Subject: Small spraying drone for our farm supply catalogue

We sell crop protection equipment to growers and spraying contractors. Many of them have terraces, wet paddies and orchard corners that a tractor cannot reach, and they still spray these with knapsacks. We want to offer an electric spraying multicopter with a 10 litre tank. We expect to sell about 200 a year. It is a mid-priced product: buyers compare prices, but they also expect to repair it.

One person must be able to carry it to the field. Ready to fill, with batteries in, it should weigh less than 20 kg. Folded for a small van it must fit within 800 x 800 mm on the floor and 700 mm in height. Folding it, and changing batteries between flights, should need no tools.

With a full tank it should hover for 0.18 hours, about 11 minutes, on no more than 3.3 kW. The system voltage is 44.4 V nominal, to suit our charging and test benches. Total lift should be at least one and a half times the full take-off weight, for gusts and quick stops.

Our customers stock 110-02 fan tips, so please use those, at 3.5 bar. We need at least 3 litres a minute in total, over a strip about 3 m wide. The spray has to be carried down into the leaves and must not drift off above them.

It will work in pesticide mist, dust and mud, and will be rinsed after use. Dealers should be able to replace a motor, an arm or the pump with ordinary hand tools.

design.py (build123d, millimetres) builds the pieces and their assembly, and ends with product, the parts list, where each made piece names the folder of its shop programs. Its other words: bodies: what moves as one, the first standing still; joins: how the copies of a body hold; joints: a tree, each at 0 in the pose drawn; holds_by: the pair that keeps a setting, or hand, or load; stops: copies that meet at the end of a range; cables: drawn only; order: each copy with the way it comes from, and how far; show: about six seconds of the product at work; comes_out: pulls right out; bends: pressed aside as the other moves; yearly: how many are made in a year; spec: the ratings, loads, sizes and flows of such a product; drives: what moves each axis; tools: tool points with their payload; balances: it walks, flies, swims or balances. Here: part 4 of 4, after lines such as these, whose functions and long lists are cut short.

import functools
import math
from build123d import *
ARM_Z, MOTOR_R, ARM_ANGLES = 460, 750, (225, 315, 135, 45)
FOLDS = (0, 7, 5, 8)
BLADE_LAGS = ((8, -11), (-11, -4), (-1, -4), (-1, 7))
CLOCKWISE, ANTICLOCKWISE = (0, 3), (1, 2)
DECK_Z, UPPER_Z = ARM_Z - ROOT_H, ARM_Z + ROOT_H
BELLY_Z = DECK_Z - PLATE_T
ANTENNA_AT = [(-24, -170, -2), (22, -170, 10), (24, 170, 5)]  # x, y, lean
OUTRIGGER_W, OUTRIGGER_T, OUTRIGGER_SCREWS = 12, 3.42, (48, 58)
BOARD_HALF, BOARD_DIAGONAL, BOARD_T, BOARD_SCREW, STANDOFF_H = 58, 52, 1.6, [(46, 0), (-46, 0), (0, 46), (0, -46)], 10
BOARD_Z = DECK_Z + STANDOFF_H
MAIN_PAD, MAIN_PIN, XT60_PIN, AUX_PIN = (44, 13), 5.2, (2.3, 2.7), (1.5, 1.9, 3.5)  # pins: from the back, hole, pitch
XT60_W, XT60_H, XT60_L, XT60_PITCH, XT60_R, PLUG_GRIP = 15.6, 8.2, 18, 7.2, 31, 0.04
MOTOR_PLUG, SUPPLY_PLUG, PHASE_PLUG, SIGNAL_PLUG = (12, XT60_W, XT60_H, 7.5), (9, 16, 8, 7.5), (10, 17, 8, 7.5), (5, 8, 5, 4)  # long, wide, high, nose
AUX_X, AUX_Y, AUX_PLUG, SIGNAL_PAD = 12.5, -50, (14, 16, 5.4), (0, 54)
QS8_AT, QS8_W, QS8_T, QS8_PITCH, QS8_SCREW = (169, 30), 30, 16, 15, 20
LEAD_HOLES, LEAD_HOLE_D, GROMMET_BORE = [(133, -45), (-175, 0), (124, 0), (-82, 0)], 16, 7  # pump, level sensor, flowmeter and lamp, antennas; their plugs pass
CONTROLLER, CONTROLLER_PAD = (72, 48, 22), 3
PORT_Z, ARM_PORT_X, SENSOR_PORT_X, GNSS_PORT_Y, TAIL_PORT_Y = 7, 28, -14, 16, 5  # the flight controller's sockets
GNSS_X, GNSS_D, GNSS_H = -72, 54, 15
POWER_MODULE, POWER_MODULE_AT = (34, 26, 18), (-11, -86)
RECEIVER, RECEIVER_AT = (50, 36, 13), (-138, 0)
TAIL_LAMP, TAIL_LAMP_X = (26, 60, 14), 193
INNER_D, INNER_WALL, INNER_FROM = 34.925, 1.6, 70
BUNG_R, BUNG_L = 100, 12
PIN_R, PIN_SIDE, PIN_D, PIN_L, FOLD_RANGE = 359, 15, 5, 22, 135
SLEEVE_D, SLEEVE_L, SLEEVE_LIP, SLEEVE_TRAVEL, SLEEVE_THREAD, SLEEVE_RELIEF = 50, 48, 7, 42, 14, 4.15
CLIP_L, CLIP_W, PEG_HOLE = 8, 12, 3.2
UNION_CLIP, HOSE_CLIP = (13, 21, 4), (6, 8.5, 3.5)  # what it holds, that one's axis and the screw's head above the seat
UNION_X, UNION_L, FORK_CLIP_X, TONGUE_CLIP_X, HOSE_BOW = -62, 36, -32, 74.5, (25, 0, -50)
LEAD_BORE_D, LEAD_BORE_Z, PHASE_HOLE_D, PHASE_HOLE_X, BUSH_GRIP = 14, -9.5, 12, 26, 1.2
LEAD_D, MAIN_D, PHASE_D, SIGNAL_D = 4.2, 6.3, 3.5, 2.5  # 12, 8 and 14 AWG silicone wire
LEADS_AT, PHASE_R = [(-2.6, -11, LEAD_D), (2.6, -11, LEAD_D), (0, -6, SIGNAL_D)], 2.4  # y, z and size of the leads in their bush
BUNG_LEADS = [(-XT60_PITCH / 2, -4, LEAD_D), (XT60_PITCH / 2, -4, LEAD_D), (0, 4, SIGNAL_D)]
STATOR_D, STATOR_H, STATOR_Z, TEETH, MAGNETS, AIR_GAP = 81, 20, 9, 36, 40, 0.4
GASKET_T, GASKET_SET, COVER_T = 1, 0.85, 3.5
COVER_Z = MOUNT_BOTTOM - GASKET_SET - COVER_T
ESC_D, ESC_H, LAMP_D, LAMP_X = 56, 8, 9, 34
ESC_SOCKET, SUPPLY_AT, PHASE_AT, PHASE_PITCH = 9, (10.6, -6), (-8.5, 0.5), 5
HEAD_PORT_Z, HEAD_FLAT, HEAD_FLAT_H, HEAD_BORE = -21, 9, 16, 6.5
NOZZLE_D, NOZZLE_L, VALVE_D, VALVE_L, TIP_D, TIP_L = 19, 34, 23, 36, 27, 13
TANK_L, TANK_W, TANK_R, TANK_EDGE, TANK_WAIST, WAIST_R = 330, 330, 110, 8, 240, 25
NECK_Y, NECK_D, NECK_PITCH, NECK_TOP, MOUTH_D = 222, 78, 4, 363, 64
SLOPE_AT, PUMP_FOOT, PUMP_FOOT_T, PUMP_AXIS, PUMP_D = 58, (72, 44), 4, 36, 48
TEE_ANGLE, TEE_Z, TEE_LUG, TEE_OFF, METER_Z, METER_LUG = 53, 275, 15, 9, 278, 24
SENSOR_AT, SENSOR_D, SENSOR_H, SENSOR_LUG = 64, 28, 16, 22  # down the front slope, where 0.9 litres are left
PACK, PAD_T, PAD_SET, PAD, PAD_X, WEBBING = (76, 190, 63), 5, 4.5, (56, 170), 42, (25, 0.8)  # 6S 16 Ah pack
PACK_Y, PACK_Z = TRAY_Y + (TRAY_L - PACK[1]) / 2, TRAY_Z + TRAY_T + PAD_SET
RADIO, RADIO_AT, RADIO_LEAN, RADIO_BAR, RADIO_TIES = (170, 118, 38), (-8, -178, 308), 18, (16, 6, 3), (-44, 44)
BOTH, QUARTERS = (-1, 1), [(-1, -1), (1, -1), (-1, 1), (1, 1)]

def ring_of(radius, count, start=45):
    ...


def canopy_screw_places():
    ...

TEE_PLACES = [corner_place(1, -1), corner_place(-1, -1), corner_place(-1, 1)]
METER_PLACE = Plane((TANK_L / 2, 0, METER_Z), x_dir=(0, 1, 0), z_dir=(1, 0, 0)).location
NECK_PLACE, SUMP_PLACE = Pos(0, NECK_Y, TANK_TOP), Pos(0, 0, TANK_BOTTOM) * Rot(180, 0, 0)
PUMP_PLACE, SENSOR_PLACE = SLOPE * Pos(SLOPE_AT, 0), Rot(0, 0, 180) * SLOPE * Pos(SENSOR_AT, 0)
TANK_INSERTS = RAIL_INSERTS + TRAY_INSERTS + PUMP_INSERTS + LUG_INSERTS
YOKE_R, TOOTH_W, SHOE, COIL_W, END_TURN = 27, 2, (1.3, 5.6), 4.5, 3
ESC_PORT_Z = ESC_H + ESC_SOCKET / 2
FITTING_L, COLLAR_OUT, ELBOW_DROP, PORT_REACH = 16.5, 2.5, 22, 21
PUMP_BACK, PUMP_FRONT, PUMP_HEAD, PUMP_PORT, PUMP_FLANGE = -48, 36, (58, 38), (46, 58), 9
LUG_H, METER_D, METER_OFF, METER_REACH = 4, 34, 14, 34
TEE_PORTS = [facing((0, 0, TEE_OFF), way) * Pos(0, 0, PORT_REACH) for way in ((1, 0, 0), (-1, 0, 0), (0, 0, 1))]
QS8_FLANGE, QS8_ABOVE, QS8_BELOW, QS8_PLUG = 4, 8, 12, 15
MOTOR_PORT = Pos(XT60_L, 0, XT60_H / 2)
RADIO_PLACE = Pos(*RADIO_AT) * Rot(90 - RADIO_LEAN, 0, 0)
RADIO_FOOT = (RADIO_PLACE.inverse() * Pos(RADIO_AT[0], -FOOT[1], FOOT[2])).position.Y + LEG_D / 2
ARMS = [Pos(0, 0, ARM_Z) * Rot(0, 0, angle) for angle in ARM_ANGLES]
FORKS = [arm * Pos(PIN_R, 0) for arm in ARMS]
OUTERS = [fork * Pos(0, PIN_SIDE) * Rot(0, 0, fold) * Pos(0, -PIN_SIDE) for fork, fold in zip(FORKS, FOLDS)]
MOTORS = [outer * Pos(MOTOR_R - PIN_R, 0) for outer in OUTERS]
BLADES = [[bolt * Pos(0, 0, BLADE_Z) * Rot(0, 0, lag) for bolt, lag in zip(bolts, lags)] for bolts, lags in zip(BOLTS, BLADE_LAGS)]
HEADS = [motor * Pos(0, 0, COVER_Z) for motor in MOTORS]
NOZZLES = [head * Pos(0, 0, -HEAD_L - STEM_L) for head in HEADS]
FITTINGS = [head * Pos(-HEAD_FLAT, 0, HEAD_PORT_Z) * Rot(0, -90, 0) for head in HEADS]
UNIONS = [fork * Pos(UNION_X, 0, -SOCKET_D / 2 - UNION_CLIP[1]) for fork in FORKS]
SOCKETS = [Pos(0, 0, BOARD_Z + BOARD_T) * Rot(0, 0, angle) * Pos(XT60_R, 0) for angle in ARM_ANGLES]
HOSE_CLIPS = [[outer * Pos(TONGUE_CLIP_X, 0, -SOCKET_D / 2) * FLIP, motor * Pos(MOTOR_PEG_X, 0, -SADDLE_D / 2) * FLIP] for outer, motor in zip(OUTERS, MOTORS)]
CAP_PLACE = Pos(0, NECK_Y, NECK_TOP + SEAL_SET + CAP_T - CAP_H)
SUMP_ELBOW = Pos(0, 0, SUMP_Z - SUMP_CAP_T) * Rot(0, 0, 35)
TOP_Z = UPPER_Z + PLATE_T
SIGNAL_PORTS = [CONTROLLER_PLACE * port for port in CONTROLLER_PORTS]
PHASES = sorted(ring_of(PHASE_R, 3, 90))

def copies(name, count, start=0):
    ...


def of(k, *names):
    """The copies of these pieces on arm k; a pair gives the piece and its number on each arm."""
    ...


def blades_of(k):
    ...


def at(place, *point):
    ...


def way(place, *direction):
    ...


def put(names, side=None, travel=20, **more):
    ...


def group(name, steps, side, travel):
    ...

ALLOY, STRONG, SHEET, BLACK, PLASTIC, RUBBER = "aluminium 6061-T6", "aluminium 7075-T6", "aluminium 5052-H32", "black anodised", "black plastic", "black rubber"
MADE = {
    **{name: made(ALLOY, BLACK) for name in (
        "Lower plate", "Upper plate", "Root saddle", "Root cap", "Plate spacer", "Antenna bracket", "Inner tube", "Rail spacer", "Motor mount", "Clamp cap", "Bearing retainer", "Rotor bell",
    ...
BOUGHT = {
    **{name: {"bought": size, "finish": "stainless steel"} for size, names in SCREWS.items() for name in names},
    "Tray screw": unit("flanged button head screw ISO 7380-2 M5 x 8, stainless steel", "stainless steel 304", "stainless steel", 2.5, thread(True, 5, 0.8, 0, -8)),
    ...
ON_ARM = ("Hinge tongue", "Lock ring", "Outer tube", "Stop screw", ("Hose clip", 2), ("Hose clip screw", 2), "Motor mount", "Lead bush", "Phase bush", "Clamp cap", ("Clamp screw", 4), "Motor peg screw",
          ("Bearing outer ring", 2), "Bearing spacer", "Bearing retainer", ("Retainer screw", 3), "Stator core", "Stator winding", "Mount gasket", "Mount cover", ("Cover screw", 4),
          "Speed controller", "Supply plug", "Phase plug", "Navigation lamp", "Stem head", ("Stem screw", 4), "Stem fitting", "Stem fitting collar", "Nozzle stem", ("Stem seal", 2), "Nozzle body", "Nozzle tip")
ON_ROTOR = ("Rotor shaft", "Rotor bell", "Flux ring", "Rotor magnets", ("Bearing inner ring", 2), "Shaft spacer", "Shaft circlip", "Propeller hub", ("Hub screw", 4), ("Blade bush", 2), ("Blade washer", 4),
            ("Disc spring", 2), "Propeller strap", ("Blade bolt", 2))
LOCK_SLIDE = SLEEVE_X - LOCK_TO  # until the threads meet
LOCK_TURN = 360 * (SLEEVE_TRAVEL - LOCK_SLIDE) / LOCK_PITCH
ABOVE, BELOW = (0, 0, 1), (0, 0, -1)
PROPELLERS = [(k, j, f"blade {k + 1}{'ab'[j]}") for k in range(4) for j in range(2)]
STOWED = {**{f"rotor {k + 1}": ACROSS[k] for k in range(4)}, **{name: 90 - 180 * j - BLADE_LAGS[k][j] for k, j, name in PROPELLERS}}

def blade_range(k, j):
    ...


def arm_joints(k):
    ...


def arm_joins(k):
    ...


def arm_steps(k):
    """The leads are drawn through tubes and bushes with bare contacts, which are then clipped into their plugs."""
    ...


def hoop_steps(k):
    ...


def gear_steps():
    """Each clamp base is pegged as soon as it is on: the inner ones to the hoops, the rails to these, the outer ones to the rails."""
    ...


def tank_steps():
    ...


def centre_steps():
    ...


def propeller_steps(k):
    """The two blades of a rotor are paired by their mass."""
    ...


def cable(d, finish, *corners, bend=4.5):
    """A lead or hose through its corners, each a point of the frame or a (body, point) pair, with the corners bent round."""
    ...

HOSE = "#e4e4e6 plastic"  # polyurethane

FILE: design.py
# The leads cross the hinge in one braided sleeve (not drawn, simplified), above each other on the tube's axis, and bend at a radius of 15; the bung holds them on the inner side
COIL_FROM, COIL_STEP, COIL_R, HINGE_LEADS = 30, 14, 12.5, (-3.5, 3.5, 0)  # two loose turns in the outer tube: 44 of slack, of which the fold takes 35
SUPPLY_LOOPS, PHASE_LOOPS = [(-23, -33), (-18.8, -28.6), (-21, -31)], [(20.5, 23), (22, 26.5), (23.5, 30)]  # far corners of the loops under the motor
SIGNAL_Z, COAX_Z = TOP_Z + CONTROLLER_PAD + PORT_Z, BELLY_Z - OUTRIGGER_T - 4
AUX_Z, AUX_END = BOARD_Z + BOARD_T + AUX_PLUG[2] / 2, AUX_Y - AUX_PLUG[1] / 2


def signal_plug(k, reach=0):
    """A point so far behind the flight controller's plug."""
    return at(SIGNAL_PORTS[k], SIGNAL_PLUG[0] + reach, 0, 0)


def arm_cables(k):
    inner, arm = ARMS[k], f"arm {k + 1}"
    outer, motor = (lambda *p, place=place: (arm, at(place, *p)) for place in (OUTERS[k], MOTORS[k]))
    turns = lambda z: [outer(COIL_FROM + COIL_STEP * j, *ring_of(COIL_R, 6, math.degrees(math.atan2(z, 0)))[j % 6]) for j in range(1, 12)]
    coil = lambda z: [outer(COIL_FROM - COIL_STEP / 2, 0, z), *turns(z), outer(COIL_FROM + 12.5 * COIL_STEP, 0, z)]
    plug = lambda x, y: at(SOCKETS[k] * MOTOR_PORT, MOTOR_PLUG[0] + x, y, 0)
    esc_z, link_z = COVER_Z + COVER_T, STATOR_Z - END_TURN - 0.5
    port_z = esc_z + ESC_PORT_Z

    def run(j, pin_x, pin_z):
        """Lead j from the bung to its pin in the supply plug."""
        (y, z, _), (x, far), height = LEADS_AT[j], SUPPLY_LOOPS[j], HINGE_LEADS[j]
        return [*(at(inner, r, *BUNG_LEADS[j][:2]) for r in (BUNG_R - 10, BUNG_R + BUNG_L + 15)), at(FORKS[k], -60, 0, height), at(FORKS[k], -8, 0, height), *coil(height), motor(-118, 0, height),
                motor(-62, y, z), motor(x, y, z), motor(x, far, pin_z), motor(SUPPLY_AT[0] + pin_x, far, pin_z), motor(SUPPLY_AT[0] + pin_x, SUPPLY_AT[1] - SUPPLY_PLUG[0], pin_z)]

    x, y, _ = signal_plug(k, 10)
    return [
        *(cable(LEAD_D, finish, plug(0, side * XT60_PITCH / 2), plug(12, side * XT60_PITCH / 2), *run(j, -side * XT60_PITCH / 2, port_z)) for j, (side, finish) in enumerate(zip(BOTH, (RUBBER, "red rubber")))),
        cable(SIGNAL_D, "white plastic", signal_plug(k), (x, y, SIGNAL_Z), (x, y, ARM_Z + 6), at(inner, INNER_FROM, 0, 4), *run(2, 0, port_z + 2.7)),
        *(cable(PHASE_D, RUBBER, motor(PHASE_HOLE_X + x, y, link_z), motor(PHASE_HOLE_X + x, y, port_z), motor(*far, port_z), motor(pin_x, far[1], port_z), motor(pin_x, PHASE_AT[1] + PHASE_PLUG[0], port_z), bend=2.4)
          for (x, y), far, pin_x in zip(PHASES, PHASE_LOOPS, (PHASE_AT[0] + PHASE_PITCH, PHASE_AT[0], PHASE_AT[0] - PHASE_PITCH))),
        cable(SIGNAL_D / 2, RUBBER, motor(ESC_D / 2, 0, esc_z + 3), motor(LAMP_X - LAMP_D / 2, 0, esc_z + 3)),
    ]


def arm_hose(k):
    """From the union, in a slack bow under the hinge and through both clips, to the stem's fitting."""
    on_arm = [OUTERS[k] * Pos(*HOSE_BOW), *(clip * Pos(end * CLIP_L, 0, HOSE_CLIP[1]) for clip in HOSE_CLIPS[k] for end in BOTH), HEADS[k] * Pos(-HEAD_FLAT - FITTING_L - COLLAR_OUT, 0, HEAD_PORT_Z)]
    stops = [("frame", UNIONS[k] * Pos(UNION_L, 0)), *((f"arm {k + 1}", place) for place in on_arm)]
    return {"d": HOSE_CLIP[0], "finish": PLASTIC, "through": [[body, at(place), way(place, 1, 0, 0)] for body, place in stops]}


def port(place, reach=32):
    """A tee's mouth, and the point to which its hose runs straight."""
    return [at(place, 0, 0, COLLAR_OUT), at(place, 0, 0, reach)]


def to_arm(k):
    return [at(UNIONS[k], -34, 0, 0), at(UNIONS[k])]


def hoses():
    tees = [[place * p for p in TEE_PORTS] for place in TEE_PLACES]
    pump = lambda x: at(PUMP_PLACE, x, PUMP_PORT[1], PUMP_AXIS)
    meter = lambda x: at(METER_PLACE, x, 0, METER_OFF)
    return [
        cable(12, HOSE, at(SUMP_ELBOW, PORT_REACH, 0, -ELBOW_DROP), at(SUMP_ELBOW, PORT_REACH + 34, 0, -ELBOW_DROP), pump(PUMP_PORT[0] + 34), pump(PUMP_PORT[0])),
        cable(8, HOSE, pump(-PUMP_PORT[0]), pump(-PUMP_PORT[0] - 26), (190, 112, 238), meter(METER_REACH + 70), meter(METER_REACH), bend=3.2),
        cable(8, HOSE, meter(-METER_REACH), meter(-METER_REACH - 68), *port(tees[0][0], 20)[::-1]),
        cable(8, HOSE, *port(tees[0][1], 18), *port(tees[1][0], 18)[::-1]),
        cable(8, HOSE, *port(tees[1][1], 20), (-184, -90, TEE_Z), (-184, 90, TEE_Z), *port(tees[2][0], 20)[::-1]),
        cable(8, HOSE, *port(tees[2][1], 20), (-45, 178, 254), (110, 182, 254), (160, 196, 290), *to_arm(3)),
        *(cable(8, HOSE, *port(tees[j][2], 30), *to_arm(k), bend=3.2) for j, k in ((0, 1), (1, 0), (2, 2))),
        *(arm_hose(k) for k in range(4)),
    ]


def pack_lead(j, pin_y):
    """Lead j, from its pack's outer end round the leg bracket and up into its plug; the four lie inside each other."""
    x, plug_z = QS8_AT[0], DECK_Z - QS8_BELOW - QS8_PLUG
    start, front = ((0.5 - j // 2) * PACK[0] + (0.5 - j % 2) * QS8_PITCH, PACK_Y - PACK[1] / 2, PACK_Z + PACK[2] - 11), PACK_Y - PACK[1] / 2 - 21 - 7 * j
    low = plug_z - 21 - 7 * j
    return cable(MAIN_D, (RUBBER, "red rubber")[j % 2], start, (start[0], front, start[2]), (x, front, low), (x, pin_y, low), (x, pin_y, plug_z), bend=3.2)


def body_cables():
    x, inner, outer, top = QS8_AT[0], QS8_AT[1] - QS8_PITCH / 2, QS8_AT[1] + QS8_PITCH / 2, DECK_Z + QS8_ABOVE
    pad_z, rear, deck = BOARD_Z + BOARD_T + MAIN_D / 2, RECEIVER_AT[0] + RECEIVER[0] / 2, DECK_Z + 7
    (hole_x, hole_y), (nose_x, _), (tail_x, _), (coax_x, _) = LEAD_HOLES
    return [
        *(pack_lead(j, y) for j, y in enumerate((-outer, -inner, inner, outer))),
        cable(MAIN_D, "red rubber", (x, -inner, top), (x, -inner, top + 23), (x, inner, top + 23), (x, inner, top)),
        *(cable(MAIN_D, finish, (x, side * outer, top), (x, side * outer, top + 24), (120, side * 20, top + 24), (78, side * MAIN_PAD[1], pad_z), (MAIN_PAD[0], side * MAIN_PAD[1], pad_z), bend=3.2)
          for side, finish in zip(BOTH, (RUBBER, "red rubber"))),
        cable(5, RUBBER, (AUX_X, AUX_END, AUX_Z), (AUX_X, AUX_END - 22, AUX_Z), (AUX_X, AUX_END - 22, SIGNAL_Z), (hole_x, hole_y, SIGNAL_Z), (hole_x, hole_y, 365),
              (TANK_L / 2 + 5, hole_y, 335), (TANK_L / 2 + 5, hole_y, 225), at(PUMP_PLACE, -PUMP_D / 2, PUMP_BACK + 8, PUMP_AXIS), bend=3.4),
        cable(4, RUBBER, (-AUX_X, AUX_END, AUX_Z), (-AUX_X, POWER_MODULE_AT[1] + POWER_MODULE[1] / 2, AUX_Z)),
        cable(3, RUBBER, (0, -84, DECK_Z + POWER_MODULE[2]), (0, -84, SIGNAL_Z), signal_plug(4)),
        cable(SIGNAL_D, "white plastic", signal_plug(5), (*SIGNAL_PAD, SIGNAL_Z), (*SIGNAL_PAD, BOARD_Z + BOARD_T)),
        cable(3, RUBBER, (GNSS_X + math.sqrt(GNSS_D ** 2 / 4 - GNSS_PORT_Y ** 2), GNSS_PORT_Y, SIGNAL_Z), signal_plug(8)),
        cable(SIGNAL_D, RUBBER, (RECEIVER_AT[0] + 12, -10, DECK_Z + RECEIVER[2]), (RECEIVER_AT[0] + 12, -10, ARM_Z + 10), (-118, -46, SIGNAL_Z), signal_plug(6, 17), signal_plug(6)),
        cable(SIGNAL_D, RUBBER, at(SENSOR_PLACE, -SENSOR_D / 2, 0, 8), (nose_x, 0, TANK_WAIST - 4), (nose_x, 0, ARM_Z), (-125, 20, ARM_Z + 20), (-112, 46, SIGNAL_Z), signal_plug(7, 17), signal_plug(7)),
        cable(SIGNAL_D, RUBBER, at(METER_PLACE, 4, METER_D / 2 - 0.5, 22), at(METER_PLACE, 4, 70, 22), (tail_x, 1.6, 372), (tail_x, 1.6, SIGNAL_Z), signal_plug(10, 15), signal_plug(10)),
        cable(SIGNAL_D, RUBBER, (TAIL_LAMP_X - TAIL_LAMP[0] / 2, -1.6, BELLY_Z - 11), (tail_x, -1.6, BELLY_Z - 11), (tail_x, -1.6, SIGNAL_Z), signal_plug(9, 15), signal_plug(9)),
        cable(4, RUBBER, *(at(RADIO_PLACE, *p) for p in ((-RADIO[0] / 2, -40, 16), (-RADIO[0] / 2 - 17, -40, 16), (-84, -170, 16), (-36, RADIO_FOOT - 2, 8), (-16, RADIO_FOOT + 11.5, 7))), bend=3.2),
        *(cable(2, RUBBER, (rear, aside, deck), (coax_x - 16, aside, deck), (coax_x, y, deck), (coax_x, y, COAX_Z - 2), (-60, y, COAX_Z), (ax, math.copysign(60, ay), COAX_Z), (ax, ay - math.copysign(4, ay), COAX_Z))
          for aside, y, (ax, ay, _) in zip((-14, -7, 12), (-2.2, 0, 2.2), ANTENNA_AT)),
    ]


product = {
    "name": "Folding four-rotor crop sprayer",
    "yearly": 200,
    "pieces": {**{name: {"folder": name.lower().replace(" ", "_"), **piece} for name, piece in MADE.items()}, **BOUGHT},
    "bodies": {
        "frame": ["Lower plate-1"],
        **{f"arm {k + 1}": of(k, *ON_ARM) for k in range(4)},
        **{f"sleeve {k + 1}": of(k, "Lock sleeve") for k in range(4)},
        **{f"rotor {k + 1}": of(k, *ON_ROTOR) for k in range(4)},
        **{name: [blades_of(k)[j]] for k, j, name in PROPELLERS},
        "pump rotor": ["Pump rotor-1"],
        "cap": ["Filler cap-1", "Filler seal-1", "Vent valve-1", "Vent nut-1"],
    },
    "joins": [
        *(join for k in range(4) for join in arm_joins(k)),
        *([insert, "Tank-1", "press"] for insert in copies("Tank insert", len(TANK_INSERTS))),
        *([f"{which} skid elbow-{n}", f"Leg hoop-{n}", "press"] for which in ("First", "Second") for n in (1, 2)),
        *([tube, f"{upper}-{k + 1}", "clamp"] for upper in ("Clamp top", "Leg bracket") for k, (sx, sy) in enumerate(QUARTERS) for tube in (f"Leg hoop-{1 + (sx > 0)}", f"Tank rail-{1 + (sy > 0)}")),
        *([name, "Distribution board-1", "solder"] for name in copies("Accessory plug", 2)),
        *([f"Battery plug-{n}", f"Battery socket-{n}", "press"] for n in (1, 2)),  # held by their sprung contacts
        *([name, "Lower plate-1", "glue"] for name in ("Power module-1", "Radio receiver-1", "Status lamp-1")),  # on foam tape, which is not drawn
        *([name, "Battery tray-1", "glue"] for name in copies("Battery pad", 2)),
        *(["Battery strap-1", name, "tie"] for name in ("Battery tray-1", *copies("Battery pack", 2))),
        *([name, "Flight controller-1", "press"] for name in copies("Signal plug", len(SIGNAL_PORTS))),  # held by their latches
        *([name, f"Tank rail-{1 + k // 2}", "glue"] for k, name in enumerate(copies("Rail spacer", 4))), ["Canopy seal-1", "Lower plate-1", "glue"],
        *([tie, name, "tie"] for tie in copies("Transmitter tie", 2) for name in ("Tank rail-1", "Transmitter-1")),
        ["Controller pad-1", "Upper plate-1", "glue"], ["Flight controller-1", "Controller pad-1", "glue"], ["Satellite receiver-1", "Upper plate-1", "glue"],
        *([name, "Lower plate-1", "snap"] for name in copies("Grommet", 4)), ["Strainer-1", "Filler neck-1", "rests"],
        ["Filler neck-1", "Tank-1", "weld"], ["Sump spigot-1", "Tank-1", "weld"],
    ],
    "joints": [
        *(joint for k in range(4) for joint in arm_joints(k)),
        *({"name": name, "type": "hinge", "on": f"rotor {k + 1}", "moves": name, "at": at(BLADES[k][j]), "axis": ABOVE, "range": blade_range(k, j),
           "holds_by": [of(k, ("Blade washer", 4))[2 + j], blades_of(k)[j]]} for k, j, name in PROPELLERS),
        {"name": "pump", "type": "hinge", "on": "frame", "moves": "pump rotor", "at": at(PUMP_PLACE, 0, 0, PUMP_AXIS), "axis": (0, 1, 0)},
        {"name": "filler", "type": "screw", "on": "frame", "moves": "cap", "at": at(CAP_PLACE), "axis": ABOVE, "pitch": NECK_PITCH, "range": [0, 2160], "comes_out": True},
    ],
    "bends": [of(k, "Lock ring", "Lock sleeve") for k in range(4)],
    "stops": [
        *({"joint": f"fold {k + 1}", "at": angle - FOLDS[k], "between": of(k, "Hinge tongue", "Hinge fork")} for k in range(4) for angle in (0, FOLD_RANGE)),
        *({"joint": name, "at": end, "between": [blades_of(k)[j], *of(k, stop)]} for k, j, name in PROPELLERS
          for end, stop in zip(blade_range(k, j), ("Propeller hub", "Propeller strap")[::-1 if k in CLOCKWISE else 1])),
        *({"joint": f"lock {k + 1}.slide", "at": travel, "between": of(k, "Lock sleeve", stop)} for k in range(4) for travel, stop in ((0, "Stop screw"), (SLEEVE_TRAVEL, "Hinge tongue"))),
    ],
    # 100 rpm a volt gives 0.095 N m an ampere. A loaded hover takes 67 N, 2.3 N m and 24 A at 2900 rpm; the peak is 128 N, 4.5 N m and 47 A at 3950 rpm
    "drives": [
        *({"joint": f"rotor {k + 1}", "by": of(k, "Stator core", "Rotor magnets"), "rated": 2.4, "peak": 4.5, "speed": 24000} for k in range(4)),
        {"joint": "pump", "by": ["Pump motor-1", "Pump rotor-1"], "rated": 0.15, "peak": 0.3, "speed": 18000},
    ],
    "tools": [{"on": "Tank-1", "at": [0, 0, 260], "payload_kg": 10}],
    "balances": True,
    # 44.4 V, 75 A in a loaded hover and 195 A at the peak: two fused 6S packs in series, 8 AWG leads, QS8 plugs, distribution board. Pulling a plug cuts every drive.
    #   Each rotor: XT60 plug, two 12 AWG leads inside the arm, plug, its 80 A speed controller, MR60 plug, three phase leads; throttle by the white lead; the lamp hangs on the controller.
    #   Pump, 1.4 A: fused MR30 socket and a three-core lead; its speed signal comes from the flight controller over the board.
    # 5 V, 3 A: power module on the second MR30 socket, flight controller, and from there satellite receiver, radio receiver with three coaxial leads, flowmeter, level sensor, status lamp.
    # There are no brakes, encoders or stop button: the transmitter stops the motors.
    # Liquid: 50 mesh filter in the sump, 12 mm hose, pump, flowmeter, three tees in 8 mm hose, a union under each hinge, 6 mm hose clipped under the outer arm, stem, drip valve, tip.
    #   The four tips pass 3.4 l/min at 3.5 bar; what the pump gives beyond that, or against a blocked tip, goes back through its bypass valve.
    "cables": [*(c for k in range(4) for c in arm_cables(k)), *hoses(), *body_cables()],
    "order": [
        *hoop_steps(0), put(copies("Skid tube", 2), (1, 0, 0), 25), *group("rear hoop", hoop_steps(1), (1, 0, 0), 25), put(copies("Coupler screw", 4, 4), ABOVE),
        *gear_steps(),
        {"group": "tank", "steps": tank_steps()}, put("@tank", path=[[0, 0, -90], [0, -10, 0], [0, 0, -330]]), put(copies("Rail washer", 4), ABOVE), put(copies("Tank bolt", 4), ABOVE, 45),
        put(copies("Skid tie", 2), ABOVE), put(copies("Tie screw", 4), ABOVE),
        *group("centre", centre_steps(), ABOVE, 30), put(copies("Leg bracket screw", 8), ABOVE),
        *(step for k in range(4) for step in group(f"arm {k + 1}", arm_steps(k), ABOVE, 50)),
        *(put(of(k, "Motor plug"), way(ARMS[k], 1, 0, 0), 8) for k in range(4)), put(copies("Root cap", 8), ABOVE, 25), put("Upper plate-1", ABOVE), put(copies("Root screw", 16), ABOVE, 40), put(copies("Spacer screw", 4, 4), ABOVE),
        put(["Controller pad-1", "Satellite receiver-1"], ABOVE), put("Flight controller-1", ABOVE),
        *(put(name, way(port, 1, 0, 0), 5) for name, port in zip(copies("Signal plug", len(SIGNAL_PORTS)), SIGNAL_PORTS)), put("Canopy-1", ABOVE, 90),
        *(put(name, way(place, 0, 0, 1), 12) for piece in ("Canopy washer", "Canopy screw") for name, place in zip(copies(piece, 2), canopy_screw_places())),
        put(copies("Antenna socket", 3), BELOW, 14), put(copies("Antenna nut", 3), ABOVE, 12), put(["Front antenna-1", "Rear antenna-1", "Right antenna-1"], ABOVE, 12),
        put("Battery pack-1", (0, -1, 0), 300), put("Battery pack-2", (0, -1, 0), 300), put("Battery strap-1", in_place="wound"), put(copies("Battery plug", 2), BELOW, 12),
        put("Strainer-1", ABOVE, 90), *group("cap", [put("Filler cap-1"), put("Filler seal-1", BELOW, 30), put("Vent valve-1", ABOVE), put("Vent nut-1", BELOW, 30)], ABOVE, 30),
        *(step for k in range(4) for step in propeller_steps(k)),
        put("Transmitter-1", way(RADIO_PLACE, 0, 0, 1), 60), put(copies("Transmitter tie", 2), in_place="tied"),
    ],
    "show": [
        {"move": STOWED, "seconds": 0.8},
        {"move": {f"fold {k + 1}": FOLD_RANGE - FOLDS[k] for k in range(4)}, "seconds": 1},
        {"move": {f"fold {k + 1}": -FOLDS[k] for k in range(4)}, "seconds": 1},
        {"move": {f"lock {k + 1}.slide": LOCK_SLIDE for k in range(4)}, "seconds": 0.3},
        {"move": {f"lock {k + 1}.{how}": value for k in range(4) for how, value in (("slide", SLEEVE_TRAVEL), ("turn", LOCK_TURN))}, "seconds": 0.9},
        {"move": {name: -BLADE_LAGS[k][j] for k, j, name in PROPELLERS}, "seconds": 0.6},
        {"move": {"pump": 2160, **{f"rotor {k + 1}": 2160 * (-1 if k in CLOCKWISE else 1) for k in range(4)}}, "seconds": 3, "steady": True},
    ],
    "spec": {"grams": 16500, "volts": 44.4, "watts": 3300, "run_hours": 0.18,
             "loads": [{"on": "Motor mount-1", "newtons": 128, "way": ABOVE, "at": at(MOTORS[0])}, {"on": "Tank-1", "newtons": 100, "way": BELOW},
                       {"in": "Filler cap-1", "bar": 0.05}],  # the tank is vented
             "flows": [{"of": "water", "bar": 0.05, "in": at(NECK_PLACE), "out": at(SUMP_ELBOW, PORT_REACH - 2, 0, -ELBOW_DROP), "bore": 8},
                       {"of": "water", "bar": 3.5, "in": at(FITTINGS[0], 0, 0, FITTING_L - 7), "out": at(NOZZLES[0], 0, 0, -NOZZLE_L - 7), "bore": 3}]},
}
